We are a service company that inspects damaged buildings, and we build our own field machines. Our four-limbed robot walks well but wastes time on flat floors, so we need an omni wheel drive module that clamps to the end of each limb.

1. Four modules a year, which is one set.
2. Ready to drive, the robot weighs 168 kg with its modules. A wheel carries a quarter of that on flat ground, and 550 N when the robot stands on three.
3. The robot must drive at 2 km/h in any direction, also up a 10 degree ramp. Each wheel drives one way and rolls freely sideways.
4. It must climb a 50 mm step in the driven direction.
5. Each module clamps to a round limb neck, 78 mm h7, with 40 mm of free length. The neck stands upright while driving. The limb may not be altered, and one person must fit the module with hand tools.
6. Limits: 330 mm along the axle, 310 mm in the direction of travel, 340 mm from the floor to the top of the module, and 7 kg.
7. The robot supplies 48 V DC, with a 90 W motor allowed for each module, and commands over a CAN bus that also carries the stop loop. Its leads end in M12 plugs: T-coded for power, five-pole A-coded for the bus.
8. With the supply off or the stop loop open, the module must brake by itself and creep down a 10 degree ramp at no more than 0.2 m/s. The robot parks on its own limbs.
9. Floors are dry and dusty. The crew keeps 1 m away while it drives.
10. Worn rollers must be replaceable with hand tools.

The maker is a general engineering workshop with machining, sheet metal, welding, printing and small moulding. Its usual suppliers cover castings, gears, heat treatment, circuit boards and standard parts.

**Design reasoning**

**What the ramp and the step ask of one wheel**

On four wheels each carries 168 x 9.81 / 4 = 412 N; on three, 550 N. A 10 degree ramp at 550 N needs 550 x sin 10° = 96 N at the tread.

The step sets the wheel size. With a radius of 103 mm, the axle stands 53 mm above a 50 mm edge and 88.3 mm behind it. Lifting 412 N takes 36.4 N m. By torque alone this needs a friction of 88.3 / 53 = 1.67, which rubber does not give, so the other wheels must push. A 160 mm wheel would need 2.5. A 250 mm wheel would need only 1.33, but the wheel and rollers weigh about 2.2 kg, and growing them by (125 / 103)² adds 1.0 kg. That takes a module of 5.7 to 6.1 kg close to or past its limit of 7. I take 206 mm.

**Rollers in line, so that an edge can catch**

Three rows of 18 rollers share the load, 20.5 mm apart. Staggered rows would run more smoothly. In line, the gaps between rollers run straight across the wheel, and a step's edge can drop in and be hooked. The price is a ripple of about 0.4 mm, 18 times a turn.

Each roller is natural rubber of 80 Shore A, moulded on a brass core that turns on a fixed 3 mm hardened pin. If one roller takes 550 N over its 21 mm pocket, the pin bends at 550 x 21 / 8 / 2.65 = 545 MPa, and at 669 N on a step 663; hardened bearing steel yields above 1,500.

The pins lie in slots in three milled 7075 discs, and a screwed ring shuts each row. For 12 discs a year, milling needs no tooling beyond a fixture.

**One motor, and a narrow choice of ratio**

A 90 W brushed motor gives 0.10 N m at 6,500 rpm, and 0.372 N m at 6 A. With three meshes at 97 percent:

- 2 km/h is 51.5 rpm, so the ratio may be 126 at most.
- 9.8 N m on the ramp needs at least 108.
- 36.4 N m on the step needs at least 107.

I choose 114.3. The wheel then gets 10.4 N m at 57 rpm, and 39 N m at the peak.

A planetary head in line with the axle is the obvious rival. The motor and encoder take 81 mm, the head about 70 and a coupling 25. The bearing span should at least match the 88 mm overhang of the outer row, and the wheel reaches 98 mm past its bearing. That makes about 362 mm, over the limit. Spur gears fold the drive back beside the axle.

Two spur stages would need 10.7 to 1 each. At module 1.5, a 14-tooth final pinion then wants a gear of about 225 mm, larger than the wheel. Three stages fit: 15:120 at module 0.5, 18:90 at 0.8 and 14:40 at 1.5.

All gears are hobbed from 16MnCr5 with hardened teeth. The two separate pinions are toothed right through, so the hob needs no run-out.

**Two meshes outside the frame**

The final mesh runs between an inner plate and the gear side plate. The first two run outside, where they can be greased and their backlash felt with the frame closed. This leaves the second mesh overhung. I estimate that its shafts tilt 6 mrad against each other at the peak, giving about 2,100 MPa of contact stress at one edge. Hardened teeth should bear that for short climbs; it is to be tested.

A printed nylon hood, 2.5 mm thick, keeps fingers out of the two outer meshes when someone fits the module or turns the wheel by hand. The first gear overhangs the frame by 7 mm, so an aluminium sheet shuts the hood from behind. Three M3 screws hold both, and the hood comes off alone for greasing.

The countershaft bearings see up to 1.65 and 1.0 kN at the peak, against static ratings of 2.85 and 1.96 kN. The motor's pinion takes 106 N at 17 mm from its face, which bends the 4 mm shaft at about 290 MPa. A hardened 420 shaft, yielding above 1,000, carries this, but I count the motor's front bearing as a wearing part.

**An axle that carries the wheel on one side**

Ground load and push together are √(550² + 380²) = 669 N. If the outer row takes it all, the moment at the wheel bearing is 669 x 88 = 59 N m. The 420 stainless axle sees about 87 MPa of bending in its 18.5 mm span. At the hub's sharp shoulder its 17 mm seat sees 669 x 60 / 482 = 83, or about 210 with the notch; annealed 420 yields at 345 and endures about 250. Flanged bearings 143 mm apart hold it, with 0.2 mm of end float.

**A frame of milled plates**

Pieces are named as the module lies on the bench, with the neck's axis level; in use it is turned up by a quarter. The side plates are 7075, 8 mm thick at the bearings and 6 mm elsewhere. A welded sheet box could weigh as little, but welding would pull the bearing seats out of line and they would need boring afterwards. Here each plate's seats are bored in one set-up, and two pillars align the inner plate with the gear side plate.

The nose, bottom and rear plates and the lattice cover close the box in 6061. A 7075 bridge joins the side plates to the collar, with two 5 mm dowels a side to carry the wheel's moment. Its necks are 17 mm deep. I estimate 260 MPa there on a step, against a yield of 503; this is to be tested.

**Gripping the neck without marking the limb**

A one-piece slit ring would have to be threaded over the limb's end. Two halves close from the side with two M12 screws. At 50 N m each screw pulls 50 / (0.2 x 0.012) = 21 kN. The cap's ears bear on heels at their tips, so about 9.5 kN a side reaches the neck, 19 kN in all.

The 380 N push acts up to 158.5 mm beside the neck, a twist of 60 N m. Friction of 0.15 on both halves holds 0.15 x 2 x 19,000 x 0.039 = 222 N m. Tilting is the tighter case: 550 x 0.129 + 380 x 0.291 = 182 N m, while an edge of the 35 mm collar unloads at about 19,000 x 0.035 / 3 = 222 N m. The 550 N also tilts the neck sideways, by 550 x 0.1585 = 87 N m, which bears on the bore's flanks.

**Stopping without a brake**

When the stop loop opens or the power fails, a relay lays 2.7 ohm across the motor. On the ramp the gears pass back 9.84 x 0.913 / 114.3 = 0.079 N m, or 1.27 A. Through 5.8 ohm in all, that is 7.4 V and 119 rad/s at the motor, hence 0.11 m/s at the tread. Where only two wheels hold the robot, each takes 14.7 N m, and a winding 100 K hotter has 4.3 ohm instead of 3.1: they then creep at 0.19 m/s. With a 3.9 ohm resistor it would be 0.23, over the limit. A 15 ohm chopper resistor takes braking energy off the supply. Both resistors are cooled by the rear plate.

Stopping from 6,500 rpm with a cold winding draws 7.3 A, or 0.45 N m at the motor. If the tyres hold, up to 0.45 x 114.3 / 0.913 = 56 N m comes from the wheel, 1.44 times the step's peak. The countershaft bearings then see at most 2.4 and 1.4 kN, still below their ratings. The push of 547 N would tilt the collar with 550 x 0.129 + 547 x 0.291 = 230 N m, past the 222 at which its edge unloads. That takes a friction of 1.0, which a dusty floor should not give but a clean one might; a 38 mm collar would fit the neck and hold 241. The second mesh's edge stress would reach 2,100 x √1.44 = 2,500 MPa, too much for hardened teeth, so relief at their ends has to be worked out. Teeth, motor and collar are to be tested in such a stop.

**Board and leads**

The driver board sits in a milled case behind the axle. Two M12 sockets in the rear plate take the robot's leads. Each plug on the board is of its own family, so none fits a wrong header. Leads stay on the wheel side of the inner plate, and a clip holds the motor's pair clear of the first countershaft.

**Building it and replacing rollers**

1. Pillars and motor go into the gear side plate, then the shafts, inner plate, the guard's back sheet and the outer gears.
2. Bridge, wheel side plate, bottom with board, nose and rear follow; then plugs, cover, collar and the guard's hood.
3. The wheel is stacked separately, keyed on and held by one M8 screw. This takes only 12 N m, because the hub bears on a narrow shoulder, at about 200 MPa.

Six tie screws free the outer two rows with the hub still on the axle. The inner row is easier to open with the wheel off. Changing the motor means warming off the bonded second pinion and pulling off the pressed second gear, which I accept.

**Check against the brief**

- Four a year: met; the only special tooling is one rubber mould, with jigs and fixtures.
- 550 N: roller pins and axle hold by calculation; the bridge is to be tested.
- 2 km/h: met, 2.2.
- Rolling sideways: the rollers turn on their pins with 0.1 mm of play; their drag is to be measured.
- Ramp: met with all four wheels turned uphill, where each needs 7.4 N m against 10.4. At 550 N it needs 9.8, which leaves 6 N at the tread for rolling drag and is to be tested; more drag needs a stronger motor. Missed as continuous duty in any other direction that leaves only two wheels pulling: they need 14.7 N m each, which the motor bears for short climbs only. The motor has no temperature sensor, so the controller must work out its heat from the current. At 2 km/h, 14.7 N m at the wheel takes 87 W per motor before rolling drag, which leaves too little of the 90 W allowed. Can the robot turn all four wheels uphill for long climbs, or may the motor be stronger?
- Step: to be tested. On four wheels the torque is 36.4 against 39 N m, too close to count on with an assumed gear loss. At 550 N it needs 48.6, so the drive stalls unless the others push with (48.6 - 39) / 0.053 = 181 N. Whether they can has to be worked out for the robot's stance. Grip is to be tested. The frame clears the floor by 56 mm.
- Neck and fitting: met, 35 of the neck's 40 mm and two screws; the grip in tilting is to be tested.
- Size: met, 298 of 330 along the axle, 280 of 310 in travel, 309 of 340 high.
- Mass: 5.7 kg estimated, perhaps 6.1; to be weighed.
- Supply, bus and plugs: met at the motor and sockets. The board's circuit isn't in the model and has to be checked before release; the controller's program is still to be written.
- Stop: met by calculation with all four wheels holding, 0.11 m/s at 550 N. Where only two hold the robot it is 0.16, and 0.19 with a hot winding, against 0.2. Hot magnets weaken and add to this, so it has to be worked out with them and tested, and may need a smaller stop resistor. The second mesh's teeth need relief at their ends; with it, the teeth, motor and collar are to be tested in a stop from full speed, at 7.3 A. There is no holding brake.
- Dust: to be tested. The final gears are open, the hood over the others is not sealed, the bearings have only shields, and the driver case has no lid. The board needs a lid or a coating, and the final mesh a case that keeps dust out too.
- Guards: met at the outer meshes, missed at the final one. The crew's 1 m distance protects nobody who fits the module or turns the wheel by hand. Fingers can reach the final mesh through the windows of the nose, bottom and cover, over the rear plate, and above the nose, where the gear stands 11.5 mm out of the frame. A case round this mesh has to be worked out, so that it closes all of these and still lets the axle, shafts and inner plate go in.
- Rollers: met, with hex keys.

The model that follows has no case round the final mesh and no relief on the second mesh's teeth, which holds up its release; the motor waits for your answer.

design.py (build123d, millimetres) builds the pieces and their assembly, and ends with product, the parts list, where each made piece names the folder of its shop programs. Its other words: bodies: what moves as one, the first standing still; joins: how the copies of a body hold; joints: a tree, each at 0 in the pose drawn; couples: gears, screws, belts and cables; rolls: how it runs on the floor; cables: drawn only; order: each copy with the way it comes from, and how far; show: about six seconds of the product at work; stands: false if it is held, hung or bolted down; mounted: what a wall, door or bench holds; along: threaded on before the wire is fixed; part_of: the larger machine; carries: the load of its use; yearly: how many are made in a year; spec: the ratings, loads, sizes and flows of such a product; drives: what moves each axis; tools: tool points with their payload; tolerances: datums, sizes and fits that matter, by piece. Part 1 of 3:

FILE: design.py
"""Clamp-on omni wheel drive module for one limb of a four-limbed rescue robot.

x runs along the axle from the wheel to the outer gears, y from the axle to the collar. Frame pieces
are built about the middle of the axle, so (y, h) pairs count from there. Round pieces are built along z.
"""
from math import acos, cos, degrees, hypot, pi, radians, sin, sqrt, tan

from build123d import *

WIDTH = 298


def polar(radius, angle, centre=(0, 0)):
    return centre[0] + radius * cos(radians(angle)), centre[1] + radius * sin(radians(angle))


# ---- Standard parts and fits
PITCH = {2.5: 0.45, 3: 0.5, 4: 0.7, 5: 0.8, 8: 1.25, 12: 1.75, 16: 1.5}  # M16 is fine pitch
CLEAR = {3: 3.4, 4: 4.5, 5: 5.5, 8: 9, 12: 13.5}
CAP_HEAD = {3: (5.5, 2.5), 4: (7, 3), 5: (8.5, 4), 8: (13, 6), 12: (18, 10)}  # ISO 4762: head, key
FLAT_HEAD = {3: (6.72, 2), 4: (8.96, 2.5)}  # ISO 10642: head, key
SET_KEY = {2.5: 1.3, 4: 2}  # ISO 4026
SINK = {3: 6.8, 4: 9.1}
SLIP = 0.02  # play where a hub or a plate slides on
SPIGOT_PLAY = 0.04
END_FLOAT = 0.2  # each shaft's end play, within which its outer rings slide
TIGHT = 0.02  # interference where a key, dowel or gear is pressed
JOURNAL_TIGHT = 0.005  # each journal is over its bearing's bore by this, the middle of k5
LEAD_IN = 0.4
DOWEL_HOLE_EXTRA = 0.5
WHEEL_BEARING = (20, 37, 9, 40, 2)  # bore, outside, width, flange, flange width
AXLE_BEARING = (17, 30, 7, 32.5, 1.5)
SECOND_BEARING, FIRST_BEARING = (15, 32, 9), (10, 26, 8)  # 6002 and 6000, C0 2.85 and 1.96 kN, against 1.65 and 1.0 kN at the peak
SECOND_OPENING, FIRST_OPENING, LIP = 24, 21, 1  # these two sit behind a lip, which touches the outer ring only
FLANGE_PLAY, SEAT_PLAY = 0.5, 0.01  # the seats in the plates are H7: only the turning inner rings are pressed
BIG_KEY = (5, 25, 3, 2.3)  # DIN 6885 A: width, length, depth in the shaft, in the hub
SECOND_KEY, FIRST_KEY = (4, 18, 2.5, 1.8), (3, 12, 1.8, 1.4)

# ---- Gear train, 114.3 : 1; each gear is (module, teeth, profile shift)
MOTOR_PINION, FIRST_GEAR = (0.5, 15, 0.3), (0.5, 120, -0.3)
SECOND_PINION, SECOND_GEAR = (0.8, 18, 0), (0.8, 90, 0)
FINAL_PINION, FINAL_GEAR = (1.5, 14, 0.5), (1.5, 40, 0)
PRESSURE_ANGLE = 20
THINNING = {0.5: 0.05, 0.8: 0.06, 1.5: 0.07}  # each gear's half of the backlash
FINAL_LINE, SECOND_LINE, FIRST_LINE = -13, 74, 58  # from each gear's centre toward its pinion


def involute(angle):
    return tan(angle) - angle


def centres(pinion, gear):
    """The centre distance, which the sum of the profile shifts widens."""
    teeth, alpha = pinion[1] + gear[1], radians(PRESSURE_ANGLE)
    wanted, working = involute(alpha) + 2 * tan(alpha) * (pinion[2] + gear[2]) / teeth, alpha
    for _ in range(6):
        working -= (involute(working) - wanted) / tan(working) ** 2
    return pinion[0] * teeth / 2 * cos(alpha) / cos(working)


def tip_radius(gear):
    return gear[0] * (gear[1] / 2 + 1 + gear[2])


def root_radius(gear):
    return gear[0] * (gear[1] / 2 - 1.25 + gear[2])


def meshed(gear_angle, line, pinion, gear, near):
    """The pinion's angle, closest to near, at which its teeth stand in the gear's gaps."""
    step = 360 / pinion[1]
    angle = line + 180 + step / 2 + (line - gear_angle) * gear[1] / pinion[1]
    return angle + step * round((near - angle) / step)


SECOND_AT = polar(centres(FINAL_PINION, FINAL_GEAR), FINAL_LINE)
FIRST_AT = polar(centres(SECOND_PINION, SECOND_GEAR), SECOND_LINE, SECOND_AT)
MOTOR_AT = polar(centres(MOTOR_PINION, FIRST_GEAR), FIRST_LINE, FIRST_AT)
WHEEL_ANGLE = 21
SECOND_ANGLE = meshed(WHEEL_ANGLE, FINAL_LINE, FINAL_PINION, FINAL_GEAR, -60)
FIRST_ANGLE = meshed(SECOND_ANGLE, SECOND_LINE, SECOND_PINION, SECOND_GEAR, 110)
MOTOR_ANGLE = meshed(FIRST_ANGLE, FIRST_LINE, MOTOR_PINION, FIRST_GEAR, -20)
RATIOS = [gear[1] / pinion[1] for pinion, gear in ((FINAL_PINION, FINAL_GEAR), (SECOND_PINION, SECOND_GEAR), (MOTOR_PINION, FIRST_GEAR))]

# ---- Side plates
OUTER_X = 76
PLATE_THICK, PLATE_THIN = 8, 6
THICK_X, THIN_X = OUTER_X - PLATE_THICK, OUTER_X - PLATE_THIN
EDGE_X = OUTER_X - PLATE_THIN / 2  # the line of the edge screws
NOSE_TIP, NOSE_Y, NOSE_H = (-42, -2), -22, 20
FLOOR_H, REAR_Y = -38, 72
ARM_TOP, ARM_BOTTOM, ARM_END = 94, 62, 134
ARM_ROOT_Y, REAR_TOP = 100, 28
THROAT_RADIUS, UNDERARM_RADIUS = 7, 15
RELIEF_RADIUS, RELIEF_REACH = 1.6, 1.1  # in inside corners that take a square edge
WHEEL_PAD_Y = 25  # the wheel side plate is thick ahead of this
GEAR_PAD_REACH = 15.5  # the gear side plate is thick this far past the first countershaft
FRAME_SCREW, FRAME_THREAD = 3, 8
FRAME_DOWEL, FRAME_DOWEL_LENGTH = 3, 12
FLOOR_SCREWS_Y, FLOOR_DOWEL_Y = (-8, 22, 52), 37
REAR_SCREWS_H = (-14, 20)

# ---- Lattice cover
COVER_AT, COVER_SLOPE = (35.7, 54), 69  # the middle of its outer face
COVER_LENGTH, COVER_THICK, COVER_EAR = 62, 6, 3
COVER_SCREW_V, COVER_PLAY = 26, 0.2
LONG_WINDOW = (58.5, 26, 7.5)  # half width, outer edge and apex of the upper and lower triangle
SIDE_WINDOW = (63.5, 20, 2.5)  # outer edge, half height and apex of the side triangles
LONG_TIP_RADIUS, LONG_APEX_RADIUS, SIDE_RADIUS = 2, 12, 4.5

# ---- Nose, bottom, rear and inner plate
NOSE_THICK, NOSE_SCREWS_S = 5, (7, 31)
NOSE_LENGTH = hypot(NOSE_Y - NOSE_TIP[0], FLOOR_H - NOSE_TIP[1])
NOSE_SLOPE = -degrees(acos((NOSE_Y - NOSE_TIP[0]) / NOSE_LENGTH))
NOSE_WINDOW, NOSE_WINDOW_S = (130, 18), 26
WINDOW_RADIUS = 4
FLOOR_THICK = 6
FLOOR_WINDOW, FLOOR_WINDOW_Y = (119, 32), 1.5
DOWEL_SLOT = 3.6  # the wheel side's dowel stands in a slot, since the bridge has set the frame's width
REAR_THICK, REAR_PLATE_TOP = 4, 26
HOST_SOCKETS_X, HOST_SOCKET_H, HOST_THREAD = (-24, -54), 14, 16  # power, bus
INNER_X, INNER_THICK, INNER_FRONT, INNER_SHOULDER, INNER_HEAD = 28, 8, 21, -2, 15.5
INNER_MID = INNER_X + INNER_THICK / 2
INNER_SCREW, INNER_THREAD = 4, 9.5
INNER_SCREWS_Y, INNER_REAR_H = (29, 52), -10
PILLARS, PILLAR_D = [(63, 8), (63, -27)], 12  # they space the inner plate from the gear side plate and line up the seats of both
PILLAR_SPIGOT, PILLAR_SPIGOT_LENGTH, PILLAR_SEAT_DEPTH, PILLAR_THREAD = 8, 5, 5.5, 11
PILLAR_TIGHT = 0.03  # in the gear side plate's H7 seat

# ---- Bridge, corner blocks and collar
BRIDGE_TOP, BRIDGE_THICK, BRIDGE_FRONT = 76, 8, 89
BRIDGE_MID = BRIDGE_TOP - BRIDGE_THICK / 2
BRIDGE_TAPER_Y, BRIDGE_TAIL, TAIL_RADIUS = 152, 42, 40
BRIDGE_WINDOW, BRIDGE_WINDOW_FRONT = 80, 105
RAIL_DEPTH, RAIL_FRONT = 4, 91  # a rail under each side takes the dowels
PAD_DEPTH, PAD_FRONT, PAD_BAY, PAD_RADIUS = 9, 140, (88, 177), 20  # thickens the necks from below: bay width and end
BRIDGE_SCREW, BRIDGE_THREAD, BRIDGE_SCREWS_Y = 4, 11.5, (103, 121)
BRIDGE_DOWEL, BRIDGE_DOWEL_LENGTH, BRIDGE_DOWELS_Y = 5, 20, (95, 129)  # they alone locate each side plate, and take the wheel's moment
BRIDGE_DOWEL_H = BRIDGE_MID - RAIL_DEPTH / 2
BLOCK_LENGTH, BLOCK_DEPTH, BLOCK_HEIGHT, BLOCK_SCREWS_X = 25, 6, 10, (55, 65.5)
BLOCK_LEG, BLOCK_LEG_WIDTH, ARM_SCREWS_H = 4, 5.7, (76, 82.5)  # the leg lies behind the arm's end, clear of the bridge
END_THREAD = 7
COLLAR_Y, COLLAR_H, COLLAR_LENGTH = 170.5, 129, 35
SEAT_LEDGE = 2  # the ledge ahead of the collar is left as thick as the channel's floor
COLLAR_BORE, COLLAR_OUTSIDE = 78, 95  # the bore is the limb's neck, h7
COLLAR_SHORT = 0.02  # each half is short by this, so that the neck is touched first
HEEL, HEEL_RAMP, EAR_GAP = 2.5, 3, 0.4  # each ear of the cap bears on a heel at its tip, so half of its screw's force squeezes the neck
EAR_X, EAR_THICK, EAR_DROP = 61.5, 8.5, 19
FLANK_MID, FLANK_END = (50, -36), -49
FOOT_RADIUS, EAR_RADIUS = 5.2, 3.1
FOOT_WIDTH, SEAT_DEPTH = 70, 3
FOOT_PLAY = 0.1  # in the bridge's channel
SEAT_RADIUS, FOOT_EDGE = 1, 1.2  # in the channel's corners, and on the foot to clear them
FOOT_DROP = COLLAR_H - BRIDGE_TOP + SEAT_DEPTH
SLOT_SIZE, SLOT_DROP, SLOT_RADIUS = (54, 10), 45, 3.5
CLAMP_SCREW, CLAMP_X, CLAMP_SPOTFACE, SPOTFACE_RADIUS = 12, 52.5, 20, 1  # tighten to 50 N m
FOOT_SCREW = 5
FOOT_SCREWS = [(x, y) for x in (-20, 0, 20) for y in (14, 29)]  # from the collar's front

# ---- Motor: 48 V, 90 W, with its encoder
MOTOR_D, MOTOR_LENGTH, ENCODER_D, ENCODER_LENGTH = 35, 69, 32, 12
MOTOR_PILOT, MOTOR_PILOT_LENGTH, MOTOR_CIRCLE = 13, 2, 26
MOTOR_SCREW, MOTOR_SCREW_COUNT, MOTOR_THREAD = 3, 4, 5
MOTOR_SHAFT, MOTOR_SHAFT_LENGTH, MOTOR_FLAT, MOTOR_FLAT_START = 4, 22, 0.4, 7.5
ARMATURE, MOTOR_END_WALL, AIR_GAP = (22, -55, -9), 7, 0.5  # diameter, from, to
MOTOR_TORQUE, TORQUE_PER_AMP, MOTOR_RPM, MESH_EFFICIENCY = 0.1, 0.062, 6500, 0.97  # N m
SUPPLY_VOLTS, MOTOR_AMPS = 48, 6  # the board's comparators cut the bridge's current off 5% above this, driving or braking; they do not limit the stop resistor's 7.3 A
MOTOR_PEAK = TORQUE_PER_AMP * MOTOR_AMPS
TERMINAL_ANGLES, TERMINAL_SIZE = (225, 250), (4, 3, 3)
RIBBON_ANGLE, RIBBON_OUTLET = 200, (4, 15, 5)

# ---- Shafts and gears, by their places along x
MOTOR_PINION_X, MOTOR_PINION_FACE = 73, 24  # it sleeves the motor's shaft almost from the bearing; the teeth run right through, for the hob
PINION_SET_SCREW, MOTOR_SET_Z = 2.5, 6
FIRST_GEAR_X, FIRST_GEAR_FACE, FIRST_GEAR_BORE = 86, 2.5, 14
FIRST_HUB_X = FIRST_GEAR_X + FIRST_GEAR_FACE
FIRST_FLANGE, FIRST_FLANGE_THICK, FIRST_BOSS, FIRST_BOSS_LENGTH = 43, 6.5, 21, 7
FIRST_SCREW, FIRST_SCREW_COUNT, FIRST_CIRCLE = 5, 4, 33
SECOND_PINION_X = FIRST_HUB_X + FIRST_FLANGE_THICK + FIRST_BOSS_LENGTH
SECOND_PINION_FACE, PINION_SET_Z = 23, 19  # the teeth run on past the set screw, for the hob
END_X = SECOND_PINION_X + SECOND_PINION_FACE
SET_SCREW, FIRST_FLAT, FIRST_FLAT_LENGTH = 4, 0.5, 8
FIRST_BODY, FIRST_HUB_BORE, SECOND_PINION_BORE, SPIGOT_SHORT = 12, 9, 8, 0.2
SHAFT_START, SHAFT_STOP = INNER_X + LIP + END_FLOAT, OUTER_X - LIP  # the outer faces of each countershaft's two bearings
SHOULDER_RADIUS, PASSING_PLAY = 0.3, 0.04  # beside each journal; where a bearing slides on to reach its journal
SECOND_GEAR_X, SECOND_GEAR_FACE, SECOND_HUB, SECOND_HUB_LENGTH = 95.5, 8, 30, 9
SECOND_END = SECOND_GEAR_X + SECOND_HUB_LENGTH + SECOND_GEAR_FACE
SECOND_NECK, SECOND_GEAR_BORE = 13, 11
SECOND_BODY, FINAL_PINION_X, FINAL_PINION_FACE = 18, 49, 16  # the final pinion is cut on its shaft
FINAL_GEAR_X, FINAL_GEAR_FACE, FINAL_HUB, FINAL_HUB_LENGTH = 37, 15, 44, 13
AXLE_SPACER = 21
FINAL_GEAR_END = FINAL_GEAR_X + FINAL_HUB_LENGTH + FINAL_GEAR_FACE
FINAL_PINION_END = FINAL_PINION_X + FINAL_PINION_FACE
AXLE_D, AXLE_SPAN, AXLE_SEAT = WHEEL_BEARING[0], 18.5, AXLE_BEARING[0]
FLARE_X = -THICK_X + WHEEL_BEARING[4]
FLARE_D, FLARE_STEP_D, FLARE_STEP, FLARE_LAND, FLARE_RADIUS = 29, 25, 0.5, 1, 15
FLARE_LENGTH = sqrt(FLARE_RADIUS**2 - (FLARE_RADIUS - (FLARE_D - AXLE_SPAN) / 2) ** 2)
AXLE_START, AXLE_SCREW, AXLE_THREAD = -146, 8, 16  # tighten to 12 N m only, with thread locker: the hub bears on a narrow shoulder

# ---- Gear guard: a flat back and a printed hood round the outer gears
GUARD_SHEET, GUARD_WALL, GUARD_ROOM = 1.5, 2.5, 2.5  # back, hood, and the room between the hood and the shaft's end
GUARD_X, GUARD_END_X = OUTER_X + GUARD_SHEET, END_X + GUARD_ROOM + GUARD_WALL
GUARD_AT, GUARD_SIZE, GUARD_RADIUS, GUARD_EDGE = (43, 9.5), (89, 121), 4, 2
GUARD_LUGS, GUARD_LUG = [((-7.5, -25), 180), ((62, 76), 90), ((92.5, 60), 0)], (20, 10)  # each screw and the way its lug points

# ---- Wheel
WHEEL_LOAD = 550  # N along the upright limb, with the host on three wheels
# A 50 mm edge takes 36.4 N m with the host on four wheels. Under WHEEL_LOAD the drive stalls first, and the other wheels must push.
STEP_TORQUE, PEAK_PUSH = 39, 380  # N m, and the N that it gives at the tread
ROWS, ROW_PITCH, ROLLERS = 3, 20.5, 18
ROLLER_CIRCLE, ROLLER_D, ROLLER_LENGTH, ROLLER_EDGE = 93.5, 19, 19, 0.8
WHEEL_RADIUS = ROLLER_CIRCLE + ROLLER_D / 2
ROW_X = [GUARD_END_X - WIDTH + ROLLER_D / 2 + ROW_PITCH * (ROWS - 1 - k) for k in range(ROWS)]
CORE_D, CORE_LENGTH, CORE_BORE = 8, 20.6, 3.1
CORE_WAIST, CORE_WAIST_LENGTH = 6.5, 12  # keys the tyre to the core
PIN_D, PIN_LENGTH = 3, 26
PIN_SLOT, PIN_SLOT_RADIUS = (3.05, 28), 1.3
TOOTH_TOP, POCKET_FLOOR, POCKET_WIDTH, POCKET_RADIUS = 98, 83, 21, 1.6
TOOTH_CROWN, CROWN_START = 9, 92.5  # the outer layers of each tooth narrow toward its top
DISC_THICK, DISC_RECESS_D, DISC_RECESS, DISC_BLEND = 6, 141, 3, 2
DISC_WEB = DISC_THICK - DISC_RECESS
RETAINER_THICK, RETAINER_BORE = 4.5, 148
RIM_SCREW, RIM_CIRCLE = 3, 180
HUB_X, HUB_BOSS, HUB_BOSS_LENGTH, HUB_FLANGE = -98.5, 30, 11, 60
DISC_X = [x - PIN_D / 2 for x in ROW_X]  # each disc's outer face
HUB_FACE_X = DISC_X[0] + DISC_WEB
HUB_FLANGE_THICK = HUB_X - HUB_BOSS_LENGTH - HUB_FACE_X
HUB_SCREW, HUB_SCREW_COUNT, HUB_CIRCLE, HUB_COUNTERBORE, HUB_COUNTERBORE_DEPTH = 4, 6, 49, 8, 4
HUB_SPIGOT, HUB_POCKET, HUB_POCKET_X = 30, 25, AXLE_START - 1
ROW_SPACER_LENGTH, ROW_SPACER_THREAD = ROW_PITCH - DISC_WEB, 8
END_WASHER, END_WASHER_THICK = 24, 4
HUB_KEY_X = -114

# ---- Driver case and board
CASE_AT, CASE_SIZE, CASE_WALL, CASE_RADIUS = (-21, 47), (78, 48, 40), 2, 4
CASE_FLOOR, CASE_PAD, CASE_PAD_TOP, CASE_INNER_RADIUS, CASE_WELL_RADIUS = 2.5, 8, 6.5, 3.2, 5.5
CASE_PAD_RADIUS = 1.5  # on the inner corner of each pad, which stays clear of the tracks and vias under the board
BOARD_SIZE, BOARD_RADIUS, BOARD_HOLE = (72, 42, 1.6), 3, 3.2
BOARD_SCREWS = [(x, y) for x in (-32, 32) for y in (-17, 17)]
BOARD_H = FLOOR_H + CASE_PAD_TOP
BOARD_TOP = BOARD_H + BOARD_SIZE[2]
POWER_AT, DRIVE_AT, RESISTOR_AT, ENCODER_AT, BUS_AT = (-8, 15), (21, -16.5), (-8, -15), (-30, 0), (-21, 17)  # headers
# Each header is of another family, so that no plug fits a wrong one
VH_HEADER, PH_HEADER, IDC_HEADER = (8, 8.5, 9.5), (12, 4.5, 6), (20.3, 9, 9)  # JST VH, JST PH, DIN 41651
MINI_FIT_HEADER, MICRO_FIT_HEADER = (9.6, 5.4, 12.8), (9.7, 7.4, 9.9)  # Molex Mini-Fit Jr., Micro-Fit 3.0
HEADER_WALL, PLUG_GRIP, PLUG_KEY, PLUG_PINCH = 0.8, 6, 2, 0.06
VH_PITCH, VH_HOLE, MINI_FIT_PITCH, MICRO_FIT_PITCH, PH_PITCH, RIBBON_PITCH = 3.96, 1.7, 4.2, 3, 2, 1.27
RESISTORS = [(-2, 9), (17, 9)]  # the chopper's and the stop's resistor: (x, h) of their screws in the rear plate, which cools them
RESISTOR_BODY, RESISTOR_HOLE, RESISTOR_EAR = (15.8, 20.7, 5), 3.6, 5.3  # TO-247
RESISTOR_LEG, RESISTOR_PITCH = (1.5, 5, 0.8), 10.2
CHOPPER_OHMS, STOP_OHMS = 15, 2.7  # with the winding's 3.1, the stop's resistor draws 7.3 A from full speed
POWER_WIRE, SIGNAL_WIRE = 1.8, 1.2  # over the insulation: 0.5 and 0.14 mm2
SOCKET_TAIL, SOCKET_FLATS, SOCKET_NUT_THICK = 9, 19, 3
CLIP_AT, CLIP_BORE, CLIP_BAND, CLIP_WIDTH, CLIP_REACH = (34, 17), 4, 1, 7, 10  # on the inner plate


# ---- Features that several pieces share
def bore(d, depth):
    """A plain hole from each active location, down its z axis."""
    Cylinder(d / 2, depth, align=(Align.CENTER, Align.CENTER, Align.MAX), mode=Mode.SUBTRACT)


def drill_depth(d, thread):
    return thread + 2 * PITCH[d]


def tapped(d, thread):
    bore(d, thread)
    bore(d - PITCH[d], drill_depth(d, thread))


def sunk(d, mouth, depth):
    """A hole with a 90 degree mouth: a countersink or a lead-in."""
    bore(d, depth)
    Cone(d / 2, mouth / 2, (mouth - d) / 2, align=(Align.CENTER, Align.CENTER, Align.MAX), mode=Mode.SUBTRACT)


def entry(at, along):
    """The plane on which a hole starts at this point and runs this way."""
    return Plane(origin=at, z_dir=-Vector(along))


def section(points):
    """Half the section of a turned piece, from (radius, z) points."""
    with BuildSketch(Plane.XZ) as half:
        Polygon(*points, align=None)
    return half.sketch


def stepped(steps, hole=0, edge=LEAD_IN):
    """The half section through (diameter, z from, z to) steps round a hole, with its outer corners chamfered."""
    radii = [0, *(d / 2 for d, _, _ in steps), 0]
    points = []
    for before, after, (d, z0, z1) in zip(radii, radii[2:], steps):
        r = d / 2
        points += [(r - edge, z0), (r, z0 + edge)] if r - before > 1.5 * edge else [(r, z0)]
        points += [(r, z1 - edge), (r - edge, z1)] if r - after > 1.5 * edge else [(r, z1)]
    first, last, r = steps[0][1], steps[-1][2], hole / 2
    return section(points + ([(r + edge, last), (r, last - edge), (r, first + edge), (r + edge, first)] if hole else [(0, last), (0, first)]))


def tooth_gaps(gear):
    """The gaps between the involute teeth of a gear that has a tooth on +x."""
    module, teeth, shift = gear
    alpha = radians(PRESSURE_ANGLE)
    pitch = module * teeth / 2
    base, root, tip = pitch * cos(alpha), root_radius(gear), tip_radius(gear) + module / 10
    tooth = (module * (pi / 2 + 2 * shift * tan(alpha)) - THINNING[module]) / 2 / pitch
    half_gap = lambda r: degrees(pi / teeth - tooth - involute(alpha) + involute(acos(min(base / r, 1))))
    start = max(base, root)
    flank = lambda side: [polar(r, side * half_gap(r)) for r in (start, (start + tip) / 2, tip)]
    with BuildSketch() as gap:
        with BuildLine():
            for side in (1, -1):
                ThreePointArc(*flank(side))
                if root < start:
                    Line(polar(root, side * half_gap(root)), flank(side)[0])
            Line(polar(root, half_gap(root)), polar(root, -half_gap(root)))
            Polyline(flank(1)[2], (tip + module, 0), flank(-1)[2])
        make_face()
    with BuildSketch() as gaps:
        with PolarLocations(0, teeth, start_angle=180 / teeth):
            add(gap.sketch)
    return gaps.sketch


def hub_keyway(d, key, length):
    Box(d / 2 + key[3], key[0], length, align=(Align.MIN, Align.CENTER, Align.MIN), mode=Mode.SUBTRACT)


def keyseat(d, key, z):
    """The outline of a keyseat on its floor, on the +x side of a shaft."""
    with BuildSketch(Plane.YZ.offset(d / 2 - key[2])) as seat:
        with Locations((0, z)):
            SlotOverall(key[1], key[0] - TIGHT, rotation=90)
    return seat.sketch


def near(vertices, *points):
    return [min(vertices, key=lambda v: hypot(v.X - x, v.Y - y)) for x, y in points]


def on_cover(v, depth):
    """(y, h) of a point v up the cover's slope and depth under its face."""
    return polar(depth, COVER_SLOPE - 90, polar(v, COVER_SLOPE, COVER_AT))


def slope_at(h):
    return on_cover((h - COVER_AT[1]) / sin(radians(COVER_SLOPE)), 0)


# ---- Frame
def side_outline():
    half = COVER_LENGTH / 2 + COVER_PLAY / 2
    notch = [on_cover(-half, 0), on_cover(-half, COVER_EAR), on_cover(half, COVER_EAR), on_cover(half, 0)]
    underarm = [(ARM_ROOT_Y, ARM_BOTTOM), (REAR_Y, REAR_TOP)]
    with BuildSketch() as outline:
        Polygon((NOSE_Y, FLOOR_H), (REAR_Y, FLOOR_H), *underarm[::-1], (ARM_END, ARM_BOTTOM), (ARM_END, ARM_TOP), slope_at(ARM_TOP),
                *notch[::-1], slope_at(NOSE_H), (NOSE_Y, NOSE_H), NOSE_TIP, align=None)
        fillet(near(outline.vertices(), slope_at(NOSE_H)), THROAT_RADIUS)
        fillet(near(outline.vertices(), underarm[0]), UNDERARM_RADIUS)
        with Locations(*[on_cover(way * (half - RELIEF_REACH), COVER_EAR - RELIEF_REACH) for way in (-1, 1)]):
            Circle(RELIEF_RADIUS, mode=Mode.SUBTRACT)
    return outline.sketch


def edge_holes(side):
    """The tapped holes (place, way, thread depth) and dowel holes (place, way) round a side plate's edge."""
    x = side * EDGE_X
    screws = [((x, y, FLOOR_H), (0, 0, 1), FRAME_THREAD) for y in FLOOR_SCREWS_Y]
    screws += [((x, *polar(s, NOSE_SLOPE, NOSE_TIP)), (0, *polar(1, NOSE_SLOPE + 90)), FRAME_THREAD) for s in NOSE_SCREWS_S]
    screws += [((x, *on_cover(v, COVER_EAR)), (0, *polar(1, COVER_SLOPE - 90)), FRAME_THREAD) for v in (-COVER_SCREW_V, COVER_SCREW_V)]
    screws += [((x, REAR_Y, h), (0, -1, 0), END_THREAD) for h in REAR_SCREWS_H]
    screws += [((x, ARM_END, h), (0, -1, 0), END_THREAD) for h in ARM_SCREWS_H]
    return screws, [((x, FLOOR_DOWEL_Y, FLOOR_H), (0, 0, 1))]


FRAME_DOWEL_DEPTH = FRAME_DOWEL_LENGTH - FLOOR_THICK + DOWEL_HOLE_EXTRA


def dowel_hole(d, depth):
    sunk(d, d + 2 * LEAD_IN, depth)


def side_plate_holes(side):
    screws, dowels = edge_holes(side)
    for at, along, thread in screws:
        with Locations(entry(at, along)):
            tapped(FRAME_SCREW, thread)
    with Locations(*[entry(at, along) for at, along in dowels]):
        dowel_hole(FRAME_DOWEL - TIGHT, FRAME_DOWEL_DEPTH)
    with Locations(*[entry((side * OUTER_X, y, BRIDGE_MID), (-side, 0, 0)) for y in BRIDGE_SCREWS_Y]):
        sunk(CLEAR[BRIDGE_SCREW], SINK[BRIDGE_SCREW], PLATE_THICK)
    with Locations(*[entry((side * THIN_X, y, BRIDGE_DOWEL_H), (side, 0, 0)) for y in BRIDGE_DOWELS_Y]):
        dowel_hole(BRIDGE_DOWEL + SLIP, PLATE_THIN)


COUNTER_SEATS = [(SECOND_AT, SECOND_BEARING[1] + SEAT_PLAY, SECOND_OPENING), (FIRST_AT, FIRST_BEARING[1] + SEAT_PLAY, FIRST_OPENING)]
AXLE_FLANGE_DEPTH = PLATE_THICK - AXLE_BEARING[2] + AXLE_BEARING[4] + END_FLOAT  # brings that bearing flush with the outside
MOTOR_SCREWS = [polar(MOTOR_CIRCLE / 2, 360 * k / MOTOR_SCREW_COUNT, MOTOR_AT) for k in range(MOTOR_SCREW_COUNT)]


def counter_seats(x, way, thick):
    """The blind seats of the countershafts' bearings and of the pillars, in a plate whose face is at x."""
    for at, seat, opening in COUNTER_SEATS:
        with Locations(entry((x, *at), (way, 0, 0))):
            dowel_hole(seat, thick - LIP)
            bore(opening, thick)
    with Locations(*[entry((x, *at), (way, 0, 0)) for at in PILLARS]):
        dowel_hole(PILLAR_SPIGOT, PILLAR_SEAT_DEPTH)


def make_gear_side_plate():
    with BuildPart() as plate:
        extrude(Plane.YZ.offset(THICK_X) * side_outline(), PLATE_THICK, dir=(1, 0, 0))
        with BuildSketch(Plane.YZ.offset(THICK_X)):
            with Locations(Location(polar(GEAR_PAD_REACH, FIRST_LINE, FIRST_AT), FIRST_LINE)):
                Rectangle(ARM_END, 2 * ARM_END, align=(Align.MIN, Align.CENTER))
        extrude(amount=PLATE_THICK - PLATE_THIN, mode=Mode.SUBTRACT)
        with Locations(entry((THICK_X, 0, 0), (1, 0, 0))):
            bore(AXLE_BEARING[3] + FLANGE_PLAY, AXLE_FLANGE_DEPTH)
            with Locations((0, 0, -AXLE_FLANGE_DEPTH)):
                dowel_hole(AXLE_BEARING[1] + SEAT_PLAY, PLATE_THICK)
        counter_seats(THICK_X, 1, PLATE_THICK)
        with Locations(entry((THIN_X, *MOTOR_AT), (1, 0, 0))):
            dowel_hole(MOTOR_PILOT, PLATE_THIN)
        with Locations(*[entry((OUTER_X, *at), (-1, 0, 0)) for at in MOTOR_SCREWS]):
            sunk(CLEAR[MOTOR_SCREW], SINK[MOTOR_SCREW], PLATE_THIN)
        with Locations(*[entry((OUTER_X, *at), (-1, 0, 0)) for at, _ in GUARD_LUGS]):
            bore(FRAME_SCREW, PLATE_THICK)
        side_plate_holes(1)
    return plate.part


def make_wheel_side_plate():
    with BuildPart() as plate:
        extrude(Plane.YZ.offset(-OUTER_X) * side_outline(), PLATE_THICK, dir=(1, 0, 0))
        with BuildSketch(Plane.YZ.offset(-THIN_X)):
            with Locations((WHEEL_PAD_Y, 0)):
                Rectangle(ARM_END, 2 * ARM_END, align=(Align.MIN, Align.CENTER))
        extrude(amount=PLATE_THICK - PLATE_THIN, mode=Mode.SUBTRACT)
        with Locations(entry((-THICK_X, 0, 0), (-1, 0, 0))):
            dowel_hole(WHEEL_BEARING[1] + SEAT_PLAY, PLATE_THICK)
        side_plate_holes(-1)
    return plate.part


def make_inner_plate():
    """Carries the inner ends of both countershafts."""
    with BuildPart() as plate:
        with BuildSketch(Plane.YZ.offset(INNER_X)):
            with BuildLine():
                left, top, right = (polar(INNER_HEAD, angle, FIRST_AT) for angle in (155, 90, 25))
                Polyline(left, (INNER_FRONT, INNER_SHOULDER), (INNER_FRONT, FLOOR_H), (REAR_Y, FLOOR_H), (REAR_Y, NOSE_H), right)
                ThreePointArc(right, top, left)
            make_face()
        extrude(amount=INNER_THICK, dir=(1, 0, 0))
        counter_seats(INNER_X + INNER_THICK, -1, INNER_THICK)
        with Locations(*[entry((INNER_X, *at), (1, 0, 0)) for at in PILLARS]):
            bore(CLEAR[INNER_SCREW], INNER_THICK)
        with Locations(*[entry((INNER_MID, y, FLOOR_H), (0, 0, 1)) for y in INNER_SCREWS_Y], entry((INNER_MID, REAR_Y, INNER_REAR_H), (0, -1, 0))):
            tapped(INNER_SCREW, INNER_THREAD)
        with Locations(entry((INNER_X, *CLIP_AT), (1, 0, 0))):
            bore(FRAME_SCREW, INNER_THICK)
    return plate.part


PILLAR_LENGTH = THICK_X - INNER_X - INNER_THICK
PILLAR_STEPS = [(PILLAR_SPIGOT - SLIP, -PILLAR_SPIGOT_LENGTH, 0), (PILLAR_D, 0, PILLAR_LENGTH), (PILLAR_SPIGOT + PILLAR_TIGHT, PILLAR_LENGTH, PILLAR_LENGTH + PILLAR_SPIGOT_LENGTH)]


def make_pillar():
    """z = 0 bears on the inner plate; the far end is pressed into the gear side plate"""
    with BuildPart() as pillar:
        revolve(stepped(PILLAR_STEPS), Axis.Z)
        with Locations(entry((0, 0, -PILLAR_SPIGOT_LENGTH), (0, 0, 1))):
            tapped(INNER_SCREW, PILLAR_THREAD)
    return pillar.part


def both_sides(x, ys):
    return [(side * x, y) for side in (-1, 1) for y in ys]


NOSE_SCREWS = both_sides(EDGE_X, NOSE_SCREWS_S)


def make_nose_plate():
    """y runs down the slope from the nose's tip; z = 0 lies on the side plates."""
    with BuildPart() as plate:
        with BuildSketch(Plane.XY.offset(-NOSE_THICK)):
            Rectangle(2 * OUTER_X, round(NOSE_LENGTH), align=(Align.CENTER, Align.MIN))
            with Locations((0, NOSE_WINDOW_S)):
                RectangleRounded(*NOSE_WINDOW, WINDOW_RADIUS, mode=Mode.SUBTRACT)
        extrude(amount=NOSE_THICK)
        with Locations(*NOSE_SCREWS):
            bore(CLEAR[FRAME_SCREW], NOSE_THICK)
    return plate.part


FLOOR_SCREWS = both_sides(EDGE_X, FLOOR_SCREWS_Y)
FLOOR_DOWELS = both_sides(EDGE_X, [FLOOR_DOWEL_Y])
INNER_SCREWS = [(INNER_MID, y) for y in INNER_SCREWS_Y]
CASE_SCREWS = [(CASE_AT[0] + x, CASE_AT[1] + y) for x, y in BOARD_SCREWS]


def make_bottom_plate():
    """z = 0 is its top."""
    with BuildPart() as plate:
        with BuildSketch(Plane.XY.offset(-FLOOR_THICK)):
            with Locations((0, NOSE_Y)):
                Rectangle(2 * OUTER_X, REAR_Y - NOSE_Y, align=(Align.CENTER, Align.MIN))
            with Locations((0, FLOOR_WINDOW_Y)):
                RectangleRounded(*FLOOR_WINDOW, WINDOW_RADIUS, mode=Mode.SUBTRACT)
            with Locations(FLOOR_DOWELS[0]):
                SlotOverall(DOWEL_SLOT, FRAME_DOWEL + SLIP, mode=Mode.SUBTRACT)
        extrude(amount=FLOOR_THICK)
        for places, d in ((FLOOR_SCREWS, CLEAR[FRAME_SCREW]), (INNER_SCREWS, CLEAR[INNER_SCREW]), (CASE_SCREWS, FRAME_SCREW)):
            with Locations(*places):
                bore(d, FLOOR_THICK)
        with Locations(FLOOR_DOWELS[1]):
            dowel_hole(FRAME_DOWEL + SLIP, FLOOR_THICK)
    return plate.part


REAR_SCREWS = both_sides(EDGE_X, REAR_SCREWS_H)
HOST_SOCKETS = [(x, HOST_SOCKET_H) for x in HOST_SOCKETS_X]


def make_rear_plate():
    """Ties the three upright plates and carries the host's sockets and the resistors; y is up and z = 0 its inner face"""
    with BuildPart() as plate:
        with BuildSketch(Plane.XY.offset(-REAR_THICK)):
            with Locations((0, FLOOR_H)):
                Rectangle(2 * OUTER_X, REAR_PLATE_TOP - FLOOR_H, align=(Align.CENTER, Align.MIN))
        extrude(amount=REAR_THICK)
        for places, d in ((REAR_SCREWS, CLEAR[FRAME_SCREW]), ([(INNER_MID, INNER_REAR_H)], CLEAR[INNER_SCREW]), (HOST_SOCKETS, HOST_THREAD), (RESISTORS, FRAME_SCREW)):
            with Locations(*places):
                bore(d, REAR_THICK)
    return plate.part


COVER_SCREWS = both_sides(EDGE_X, (-COVER_SCREW_V, COVER_SCREW_V))


def make_lattice_cover():
    """z = 0 is its outer face."""
    with BuildSketch() as long_window:
        half, edge, apex = LONG_WINDOW
        Polygon((0, apex), (half, edge), (-half, edge), align=None)
        fillet(near(long_window.vertices(), (half, edge), (-half, edge)), LONG_TIP_RADIUS)
        fillet(near(long_window.vertices(), (0, apex)), LONG_APEX_RADIUS)
    with BuildSketch() as side_window:
        edge, half, apex = SIDE_WINDOW
        Polygon((apex, 0), (edge, -half), (edge, half), align=None)
        fillet(side_window.vertices(), SIDE_RADIUS)
    with BuildPart() as cover:
        with BuildSketch():
            Rectangle(2 * OUTER_X, COVER_LENGTH)
        extrude(amount=-COVER_EAR)
        Box(2 * THICK_X - COVER_PLAY, COVER_LENGTH, COVER_THICK, align=(Align.CENTER, Align.CENTER, Align.MAX))
        with BuildSketch():
            with PolarLocations(0, 2):
                add([long_window.sketch, side_window.sketch])
        extrude(amount=-COVER_THICK, mode=Mode.SUBTRACT)
        with Locations(*COVER_SCREWS):
            bore(CLEAR[FRAME_SCREW], COVER_EAR)
    return cover.part


BLOCK_SCREWS = [(side * x, ARM_END + BLOCK_DEPTH / 2) for side in (-1, 1) for x in BLOCK_SCREWS_X]
SEAT_SCREWS = [(x, COLLAR_Y + y) for x, y in FOOT_SCREWS]
BRIDGE_DOWEL_DEPTH = BRIDGE_DOWEL_LENGTH - PLATE_THIN + DOWEL_HOLE_EXTRA


def make_bridge():
    """Joins the side plates' arms and carries the collar in a channel; z = 0 is its top."""
    tail_y, end_y = BRIDGE_TAPER_Y + THIN_X - BRIDGE_TAIL, COLLAR_Y + COLLAR_LENGTH
    right = [(THIN_X, BRIDGE_FRONT), (THIN_X, BRIDGE_TAPER_Y), (BRIDGE_TAIL, tail_y), (BRIDGE_TAIL, end_y)]
    with BuildPart() as bridge:
        with BuildSketch() as plan:
            Polygon(*right, *[(-x, y) for x, y in right[::-1]], align=None)
            fillet(near(plan.vertices(), *both_sides(BRIDGE_TAIL, [tail_y])), TAIL_RADIUS)
            with Locations((0, BRIDGE_WINDOW_FRONT)):
                RectangleRounded(BRIDGE_WINDOW, COLLAR_Y - SEAT_LEDGE - BRIDGE_WINDOW_FRONT, WINDOW_RADIUS, align=(Align.CENTER, Align.MIN), mode=Mode.SUBTRACT)
        extrude(amount=-BRIDGE_THICK - PAD_DEPTH)
        for depth, front in ((0, RAIL_FRONT), (RAIL_DEPTH, PAD_FRONT)):
            with BuildSketch(Plane.XY.offset(-BRIDGE_THICK - depth)):
                Rectangle(WIDTH, front, align=(Align.CENTER, Align.MIN))
                RectangleRounded(*PAD_BAY, PAD_RADIUS, align=(Align.CENTER, Align.MIN))
            extrude(amount=-PAD_DEPTH, mode=Mode.SUBTRACT)
        with BuildSketch(Plane.XZ.offset(-end_y)):
            RectangleRounded(FOOT_WIDTH, 2 * SEAT_DEPTH, SEAT_RADIUS)
        extrude(amount=COLLAR_LENGTH + 2 * SEAT_LEDGE, mode=Mode.SUBTRACT)
        with Locations(*SEAT_SCREWS):
            bore(CLEAR[FOOT_SCREW], BRIDGE_THICK + PAD_DEPTH)
        with Locations(*BLOCK_SCREWS):
            tapped(FRAME_SCREW, FRAME_THREAD)
        for side in (-1, 1):
            with Locations(*[entry((side * THIN_X, y, BRIDGE_MID - BRIDGE_TOP), (-side, 0, 0)) for y in BRIDGE_SCREWS_Y]):
                tapped(BRIDGE_SCREW, BRIDGE_THREAD)
            with Locations(*[entry((side * THIN_X, y, BRIDGE_DOWEL_H - BRIDGE_TOP), (-side, 0, 0)) for y in BRIDGE_DOWELS_Y]):
                dowel_hole(BRIDGE_DOWEL - TIGHT, BRIDGE_DOWEL_DEPTH)
    return bridge.part


def make_corner_block():
    """x = 0 is its outer end, z = 0 lies on the bridge."""
    with BuildPart() as block:
        Box(BLOCK_LENGTH, BLOCK_DEPTH, BLOCK_HEIGHT, align=(Align.MAX, Align.CENTER, Align.MIN))
        Box(BLOCK_LEG_WIDTH, BLOCK_DEPTH, BLOCK_LEG, align=(Align.MAX, Align.CENTER, Align.MAX))
        with Locations(*[(x - OUTER_X, 0, BLOCK_HEIGHT) for x in BLOCK_SCREWS_X]):
            bore(CLEAR[FRAME_SCREW], BLOCK_HEIGHT)
        with Locations(*[entry((EDGE_X - OUTER_X, BLOCK_DEPTH / 2, h - BRIDGE_TOP), (0, -1, 0)) for h in ARM_SCREWS_H]):
            bore(CLEAR[FRAME_SCREW], BLOCK_DEPTH)
    return block.part


def make_collar_base():
    """z = 0 is the split, y = 0 the front."""
    foot = (FOOT_WIDTH - FOOT_PLAY) / 2
    with BuildPart() as base:
        with BuildSketch(Plane.XZ) as front:
            with BuildLine():
                Line((0, 0), (EAR_X, 0))
                Line((EAR_X, 0), (EAR_X, -EAR_DROP))
                ThreePointArc((EAR_X, -EAR_DROP), FLANK_MID, (foot, FLANK_END))
                Polyline((foot, FLANK_END), (foot, FOOT_EDGE - FOOT_DROP), (foot - FOOT_EDGE, -FOOT_DROP), (0, -FOOT_DROP), (0, 0))
            make_face()
            fillet(near(front.vertices(), (foot, FLANK_END)), FOOT_RADIUS)
            mirror(about=Plane.YZ)
            with Locations((0, COLLAR_SHORT)):
                Circle(COLLAR_BORE / 2, mode=Mode.SUBTRACT)
            with Locations((0, -SLOT_DROP)):
                RectangleRounded(*SLOT_SIZE, SLOT_RADIUS, mode=Mode.SUBTRACT)
        extrude(amount=COLLAR_LENGTH, dir=(0, 1, 0))
        with Locations(*both_sides(CLAMP_X, [COLLAR_LENGTH / 2])):
            bore(CLAMP_SCREW, FOOT_DROP)
        with Locations(*[entry((x, y, -FOOT_DROP), (0, 0, 1)) for x, y in FOOT_SCREWS]):
            bore(FOOT_SCREW, FOOT_DROP - SLOT_DROP)
    return base.part


def make_collar_cap():
    """z = 0 is the split, y = 0 the front."""
    heel = EAR_X - HEEL
    with BuildPart() as spotface:
        Cylinder(CLAMP_SPOTFACE / 2, COLLAR_OUTSIDE / 2, align=(Align.CENTER, Align.CENTER, Align.MIN))
        fillet(spotface.edges().group_by(Axis.Z)[0], SPOTFACE_RADIUS)
    with BuildPart() as cap:
        with BuildSketch(Plane.XZ) as front:
            with Locations((0, -COLLAR_SHORT)):
                Circle(COLLAR_OUTSIDE / 2)
            Rectangle(2 * EAR_X, COLLAR_OUTSIDE, align=(Align.CENTER, Align.MAX), mode=Mode.SUBTRACT)
            Rectangle(2 * EAR_X, EAR_THICK, align=(Align.CENTER, Align.MIN))
            fillet(near(front.vertices(), *both_sides(COLLAR_OUTSIDE / 2, [EAR_THICK])), EAR_RADIUS)
            with Locations((0, -COLLAR_SHORT)):
                Circle(COLLAR_BORE / 2, mode=Mode.SUBTRACT)
            Polygon((-heel, 0), (heel, 0), (heel - HEEL_RAMP, EAR_GAP), (HEEL_RAMP - heel, EAR_GAP), align=None, mode=Mode.SUBTRACT)
        extrude(amount=COLLAR_LENGTH, dir=(0, 1, 0))
        with Locations(*[(x, y, EAR_THICK) for x, y in both_sides(CLAMP_X, [COLLAR_LENGTH / 2])]):
            add(spotface.part, mode=Mode.SUBTRACT)
            bore(CLEAR[CLAMP_SCREW], EAR_THICK)
    return cap.part


# ---- Gear guard
def guard_outline():
    with BuildSketch() as outline:
        with Locations(GUARD_AT):
            RectangleRounded(*GUARD_SIZE, GUARD_RADIUS)
        with Locations(*[Location(polar((GUARD_LUG[1] - GUARD_LUG[0]) / 2, way, at), way) for at, way in GUARD_LUGS]):
            SlotOverall(*GUARD_LUG)
    return outline.sketch


def make_guard_back():
    """Shuts the hood from behind, where the gears overhang the frame."""
    with BuildPart() as back:
        extrude(Plane.YZ.offset(OUTER_X) * guard_outline(), GUARD_SHEET, dir=(1, 0, 0))
        for at, d in (((0, 0), AXLE_BEARING[1] + 1), (SECOND_AT, SECOND_OPENING), (FIRST_AT, FIRST_OPENING), (MOTOR_AT, MOTOR_PILOT)):
            with Locations(entry((GUARD_X, *at), (-1, 0, 0))):
                bore(d, GUARD_SHEET)
        with Locations(*[entry((GUARD_X, *at), (-1, 0, 0)) for at, _ in GUARD_LUGS]):
            bore(CLEAR[FRAME_SCREW], GUARD_SHEET)
    return back.part


def make_guard_hood():
    depth = GUARD_END_X - GUARD_X
    with BuildPart() as hood:
        with BuildSketch(Plane.YZ.offset(GUARD_X)):
            with Locations(GUARD_AT):
                RectangleRounded(*GUARD_SIZE, GUARD_RADIUS)
        extrude(amount=depth)
        fillet(hood.edges().group_by(Axis.X)[-1], GUARD_EDGE)
        extrude(Plane.YZ.offset(GUARD_X) * guard_outline(), GUARD_WALL, dir=(1, 0, 0))
        with BuildSketch(Plane.YZ.offset(GUARD_X)):
            with Locations(GUARD_AT):
                RectangleRounded(GUARD_SIZE[0] - 2 * GUARD_WALL, GUARD_SIZE[1] - 2 * GUARD_WALL, GUARD_RADIUS - GUARD_WALL)
        extrude(amount=depth - GUARD_WALL, mode=Mode.SUBTRACT)
        with Locations(*[entry((GUARD_X + GUARD_WALL, *at), (-1, 0, 0)) for at, _ in GUARD_LUGS]):
            bore(CLEAR[FRAME_SCREW], GUARD_WALL)
    return hood.part


# ---- Shafts: z is the place along the axle, and keys and flats face +x
# The final gear's seat is ground in one with the journal beside it
WHEEL_JOURNAL, AXLE_JOURNAL, SECOND_JOURNAL, FIRST_JOURNAL = (bearing[0] + JOURNAL_TIGHT for bearing in (WHEEL_BEARING, AXLE_BEARING, SECOND_BEARING, FIRST_BEARING))
FINAL_KEY_X = (FINAL_GEAR_X + FINAL_GEAR_END) / 2
SECOND_KEY_X = SECOND_END - 1 - SECOND_KEY[1] / 2
FIRST_KEY_X = SECOND_PINION_X - 1 - FIRST_KEY[1] / 2
AXLE_JOURNAL_X = OUTER_X - AXLE_BEARING[2]


def make_axle():
    hub, r, span, seat, e = (AXLE_SEAT - SLIP) / 2, WHEEL_JOURNAL / 2, AXLE_SPAN / 2, AXLE_JOURNAL / 2, LEAD_IN
    land, passing = FLARE_X + FLARE_STEP + FLARE_LAND, (AXLE_D - PASSING_PLAY) / 2
    with BuildPart() as axle:
        with BuildSketch(Plane.XZ):
            with BuildLine():
                Polyline((0, OUTER_X), (0, AXLE_START), (hub - e, AXLE_START), (hub, AXLE_START + e), (hub, HUB_X), (passing - e, HUB_X), (passing, HUB_X + e),
                         (passing, -OUTER_X), (r, -OUTER_X), (r, FLARE_X), (FLARE_STEP_D / 2, FLARE_X), (FLARE_STEP_D / 2, FLARE_X + FLARE_STEP), (FLARE_D / 2, FLARE_X + FLARE_STEP), (FLARE_D / 2, land))
                TangentArc((span, land + FLARE_LENGTH), (FLARE_D / 2, land), tangent=(0, -1))
                Polyline((span, land + FLARE_LENGTH), (span, FINAL_GEAR_X), (seat, FINAL_GEAR_X), (seat, OUTER_X - e), (seat - e, OUTER_X), (0, OUTER_X))
            make_face()
        revolve(axis=Axis.Z)
        for z in (HUB_KEY_X, FINAL_KEY_X):
            extrude(keyseat(AXLE_SEAT, BIG_KEY, z), BIG_KEY[0], mode=Mode.SUBTRACT)
        with Locations(entry((0, 0, AXLE_START), (0, 0, 1))):
            tapped(AXLE_SCREW, AXLE_THREAD)
    return axle.part


def shoulders(bearing):
    """Where a countershaft's two inner rings stop."""
    return SHAFT_START + bearing[2], SHAFT_STOP - bearing[2]


def step_root(part, d, z):
    """The inside corner where a diameter meets a shoulder."""
    return [edge for edge in part.edges().filter_by(GeomType.CIRCLE) if hypot(edge.radius - d / 2, edge.arc_center.Z - z) < 0.01]


def from_ends(start, *steps):
    """(diameter, z from, z to) steps from each one's diameter and end."""
    return [(d, z0, z1) for z0, (d, z1) in zip([start, *(z for _, z in steps)], steps)]


FIRST_SHOULDERS, SECOND_SHOULDERS = shoulders(FIRST_BEARING), shoulders(SECOND_BEARING)
FIRST_SHAFT_STEPS = from_ends(SHAFT_START, (FIRST_JOURNAL, FIRST_SHOULDERS[0]), (FIRST_BODY, FIRST_SHOULDERS[1]), (FIRST_JOURNAL, OUTER_X),
                              (FIRST_BEARING[0] - PASSING_PLAY, FIRST_GEAR_X + SPIGOT_SHORT), (FIRST_HUB_BORE - SLIP, SECOND_PINION_X - SPIGOT_SHORT), (SECOND_PINION_BORE - SLIP, END_X))
SECOND_SHAFT_STEPS = from_ends(SHAFT_START, (SECOND_JOURNAL, SECOND_SHOULDERS[0]), (SECOND_BODY, FINAL_PINION_X), (2 * tip_radius(FINAL_PINION), FINAL_PINION_END),
                               (SECOND_BODY, SECOND_SHOULDERS[1]), (SECOND_JOURNAL, SHAFT_STOP), (SECOND_NECK, SECOND_GEAR_X), (SECOND_GEAR_BORE + TIGHT, SECOND_END))
FIRST_FLAT_AT = SECOND_PINION_BORE / 2 - FIRST_FLAT


def make_first_countershaft():
    with BuildPart() as shaft:
        revolve(stepped(FIRST_SHAFT_STEPS), Axis.Z)
        for z in FIRST_SHOULDERS:
            fillet(step_root(shaft, FIRST_JOURNAL, z), SHOULDER_RADIUS)
        extrude(keyseat(FIRST_HUB_BORE, FIRST_KEY, FIRST_KEY_X), FIRST_KEY[0], mode=Mode.SUBTRACT)
        with Locations((FIRST_FLAT_AT, 0, END_X)):
            Box(FIRST_BODY, FIRST_BODY, FIRST_FLAT_LENGTH, align=(Align.MIN, Align.CENTER, Align.MAX), mode=Mode.SUBTRACT)
    return shaft.part


def make_second_countershaft():
    """In one piece with the final pinion, whose roots lie above the body."""
    with BuildPart() as shaft:
        revolve(stepped(SECOND_SHAFT_STEPS), Axis.Z)
        for z in SECOND_SHOULDERS:
            fillet(step_root(shaft, SECOND_JOURNAL, z), SHOULDER_RADIUS)
        extrude(Plane.XY.offset(FINAL_PINION_X) * tooth_gaps(FINAL_PINION), FINAL_PINION_FACE, dir=(0, 0, 1), mode=Mode.SUBTRACT)
        extrude(keyseat(SECOND_GEAR_BORE, SECOND_KEY, SECOND_KEY_X), SECOND_KEY[0], mode=Mode.SUBTRACT)
    return shaft.part


AXLE_SPACER_STEPS = [(AXLE_SPACER, 0, AXLE_JOURNAL_X - FINAL_GEAR_END)]
SPACER_PLAY = 0.1


def make_axle_spacer():
    with BuildPart() as spacer:
        revolve(stepped(AXLE_SPACER_STEPS, AXLE_SEAT + SPACER_PLAY), Axis.Z)
    return spacer.part


# ---- Gears: z = 0 is the end toward the wheel
MOTOR_PINION_STEPS = [(2 * tip_radius(MOTOR_PINION), 0, MOTOR_PINION_FACE)]
FIRST_GEAR_STEPS = [(2 * tip_radius(FIRST_GEAR), 0, FIRST_GEAR_FACE)]

FIRST_HUB_STEPS = [(FIRST_GEAR_BORE - SLIP, SPIGOT_SHORT - FIRST_GEAR_FACE, 0), (FIRST_FLANGE, 0, FIRST_FLANGE_THICK), (FIRST_BOSS, FIRST_FLANGE_THICK, FIRST_FLANGE_THICK + FIRST_BOSS_LENGTH)]
SECOND_PINION_STEPS = [(2 * tip_radius(SECOND_PINION), 0, SECOND_PINION_FACE)]
SECOND_GEAR_STEPS = [(SECOND_HUB, 0, SECOND_HUB_LENGTH), (2 * tip_radius(SECOND_GEAR), SECOND_HUB_LENGTH, SECOND_HUB_LENGTH + SECOND_GEAR_FACE)]
FINAL_GEAR_STEPS = [(FINAL_HUB, 0, FINAL_HUB_LENGTH), (2 * tip_radius(FINAL_GEAR), FINAL_HUB_LENGTH, FINAL_HUB_LENGTH + FINAL_GEAR_FACE)]
FINE_EDGE, HUB_FILLET = 0.3, 0.8
FIRST_SCREWS = [polar(FIRST_CIRCLE / 2, 360 * k / FIRST_SCREW_COUNT) for k in range(FIRST_SCREW_COUNT)]
HUB_SET_Z = FIRST_FLANGE_THICK + FIRST_BOSS_LENGTH / 2
MOTOR_PINION_BORE = MOTOR_SHAFT + SLIP  # room for the retaining compound
GEAR_SET_Z = SECOND_HUB_LENGTH / 2


def set_screw_hole(d, radius, z):
    with Locations(entry((radius, 0, z), (-1, 0, 0))):
        bore(d, radius)


def make_motor_pinion():
    with BuildPart() as pinion:
        revolve(stepped(MOTOR_PINION_STEPS, MOTOR_PINION_BORE, FINE_EDGE), Axis.Z)
        extrude(tooth_gaps(MOTOR_PINION), MOTOR_PINION_FACE, dir=(0, 0, 1), mode=Mode.SUBTRACT)
        set_screw_hole(PINION_SET_SCREW, tip_radius(MOTOR_PINION), MOTOR_SET_Z)
    return pinion.part


def make_first_gear():
    with BuildPart() as gear:
        revolve(stepped(FIRST_GEAR_STEPS, FIRST_GEAR_BORE, FINE_EDGE), Axis.Z)
        extrude(tooth_gaps(FIRST_GEAR), FIRST_GEAR_FACE, dir=(0, 0, 1), mode=Mode.SUBTRACT)
        with Locations(*[(x, y, FIRST_GEAR_FACE) for x, y in FIRST_SCREWS]):
            bore(CLEAR[FIRST_SCREW], FIRST_GEAR_FACE)
    return gear.part


def make_first_gear_hub():
    start, end = FIRST_HUB_STEPS[0][1], FIRST_HUB_STEPS[-1][2]
    with BuildPart() as hub:
        revolve(stepped(FIRST_HUB_STEPS, FIRST_HUB_BORE, FINE_EDGE), Axis.Z)
        with Locations((0, 0, start)):
            hub_keyway(FIRST_HUB_BORE, FIRST_KEY, end - start)
        with Locations(*[(x, y, FIRST_FLANGE_THICK) for x, y in FIRST_SCREWS]):
            bore(FIRST_SCREW, FIRST_FLANGE_THICK)
        set_screw_hole(SET_SCREW, FIRST_BOSS / 2, HUB_SET_Z)
    return hub.part


def make_second_pinion():
    """Bonded on its whole length; its set screw bears on the shaft's flat."""
    with BuildPart() as pinion:
        revolve(stepped(SECOND_PINION_STEPS, SECOND_PINION_BORE, FINE_EDGE), Axis.Z)
        extrude(tooth_gaps(SECOND_PINION), SECOND_PINION_FACE, dir=(0, 0, 1), mode=Mode.SUBTRACT)
        set_screw_hole(SET_SCREW, tip_radius(SECOND_PINION), PINION_SET_Z)
    return pinion.part
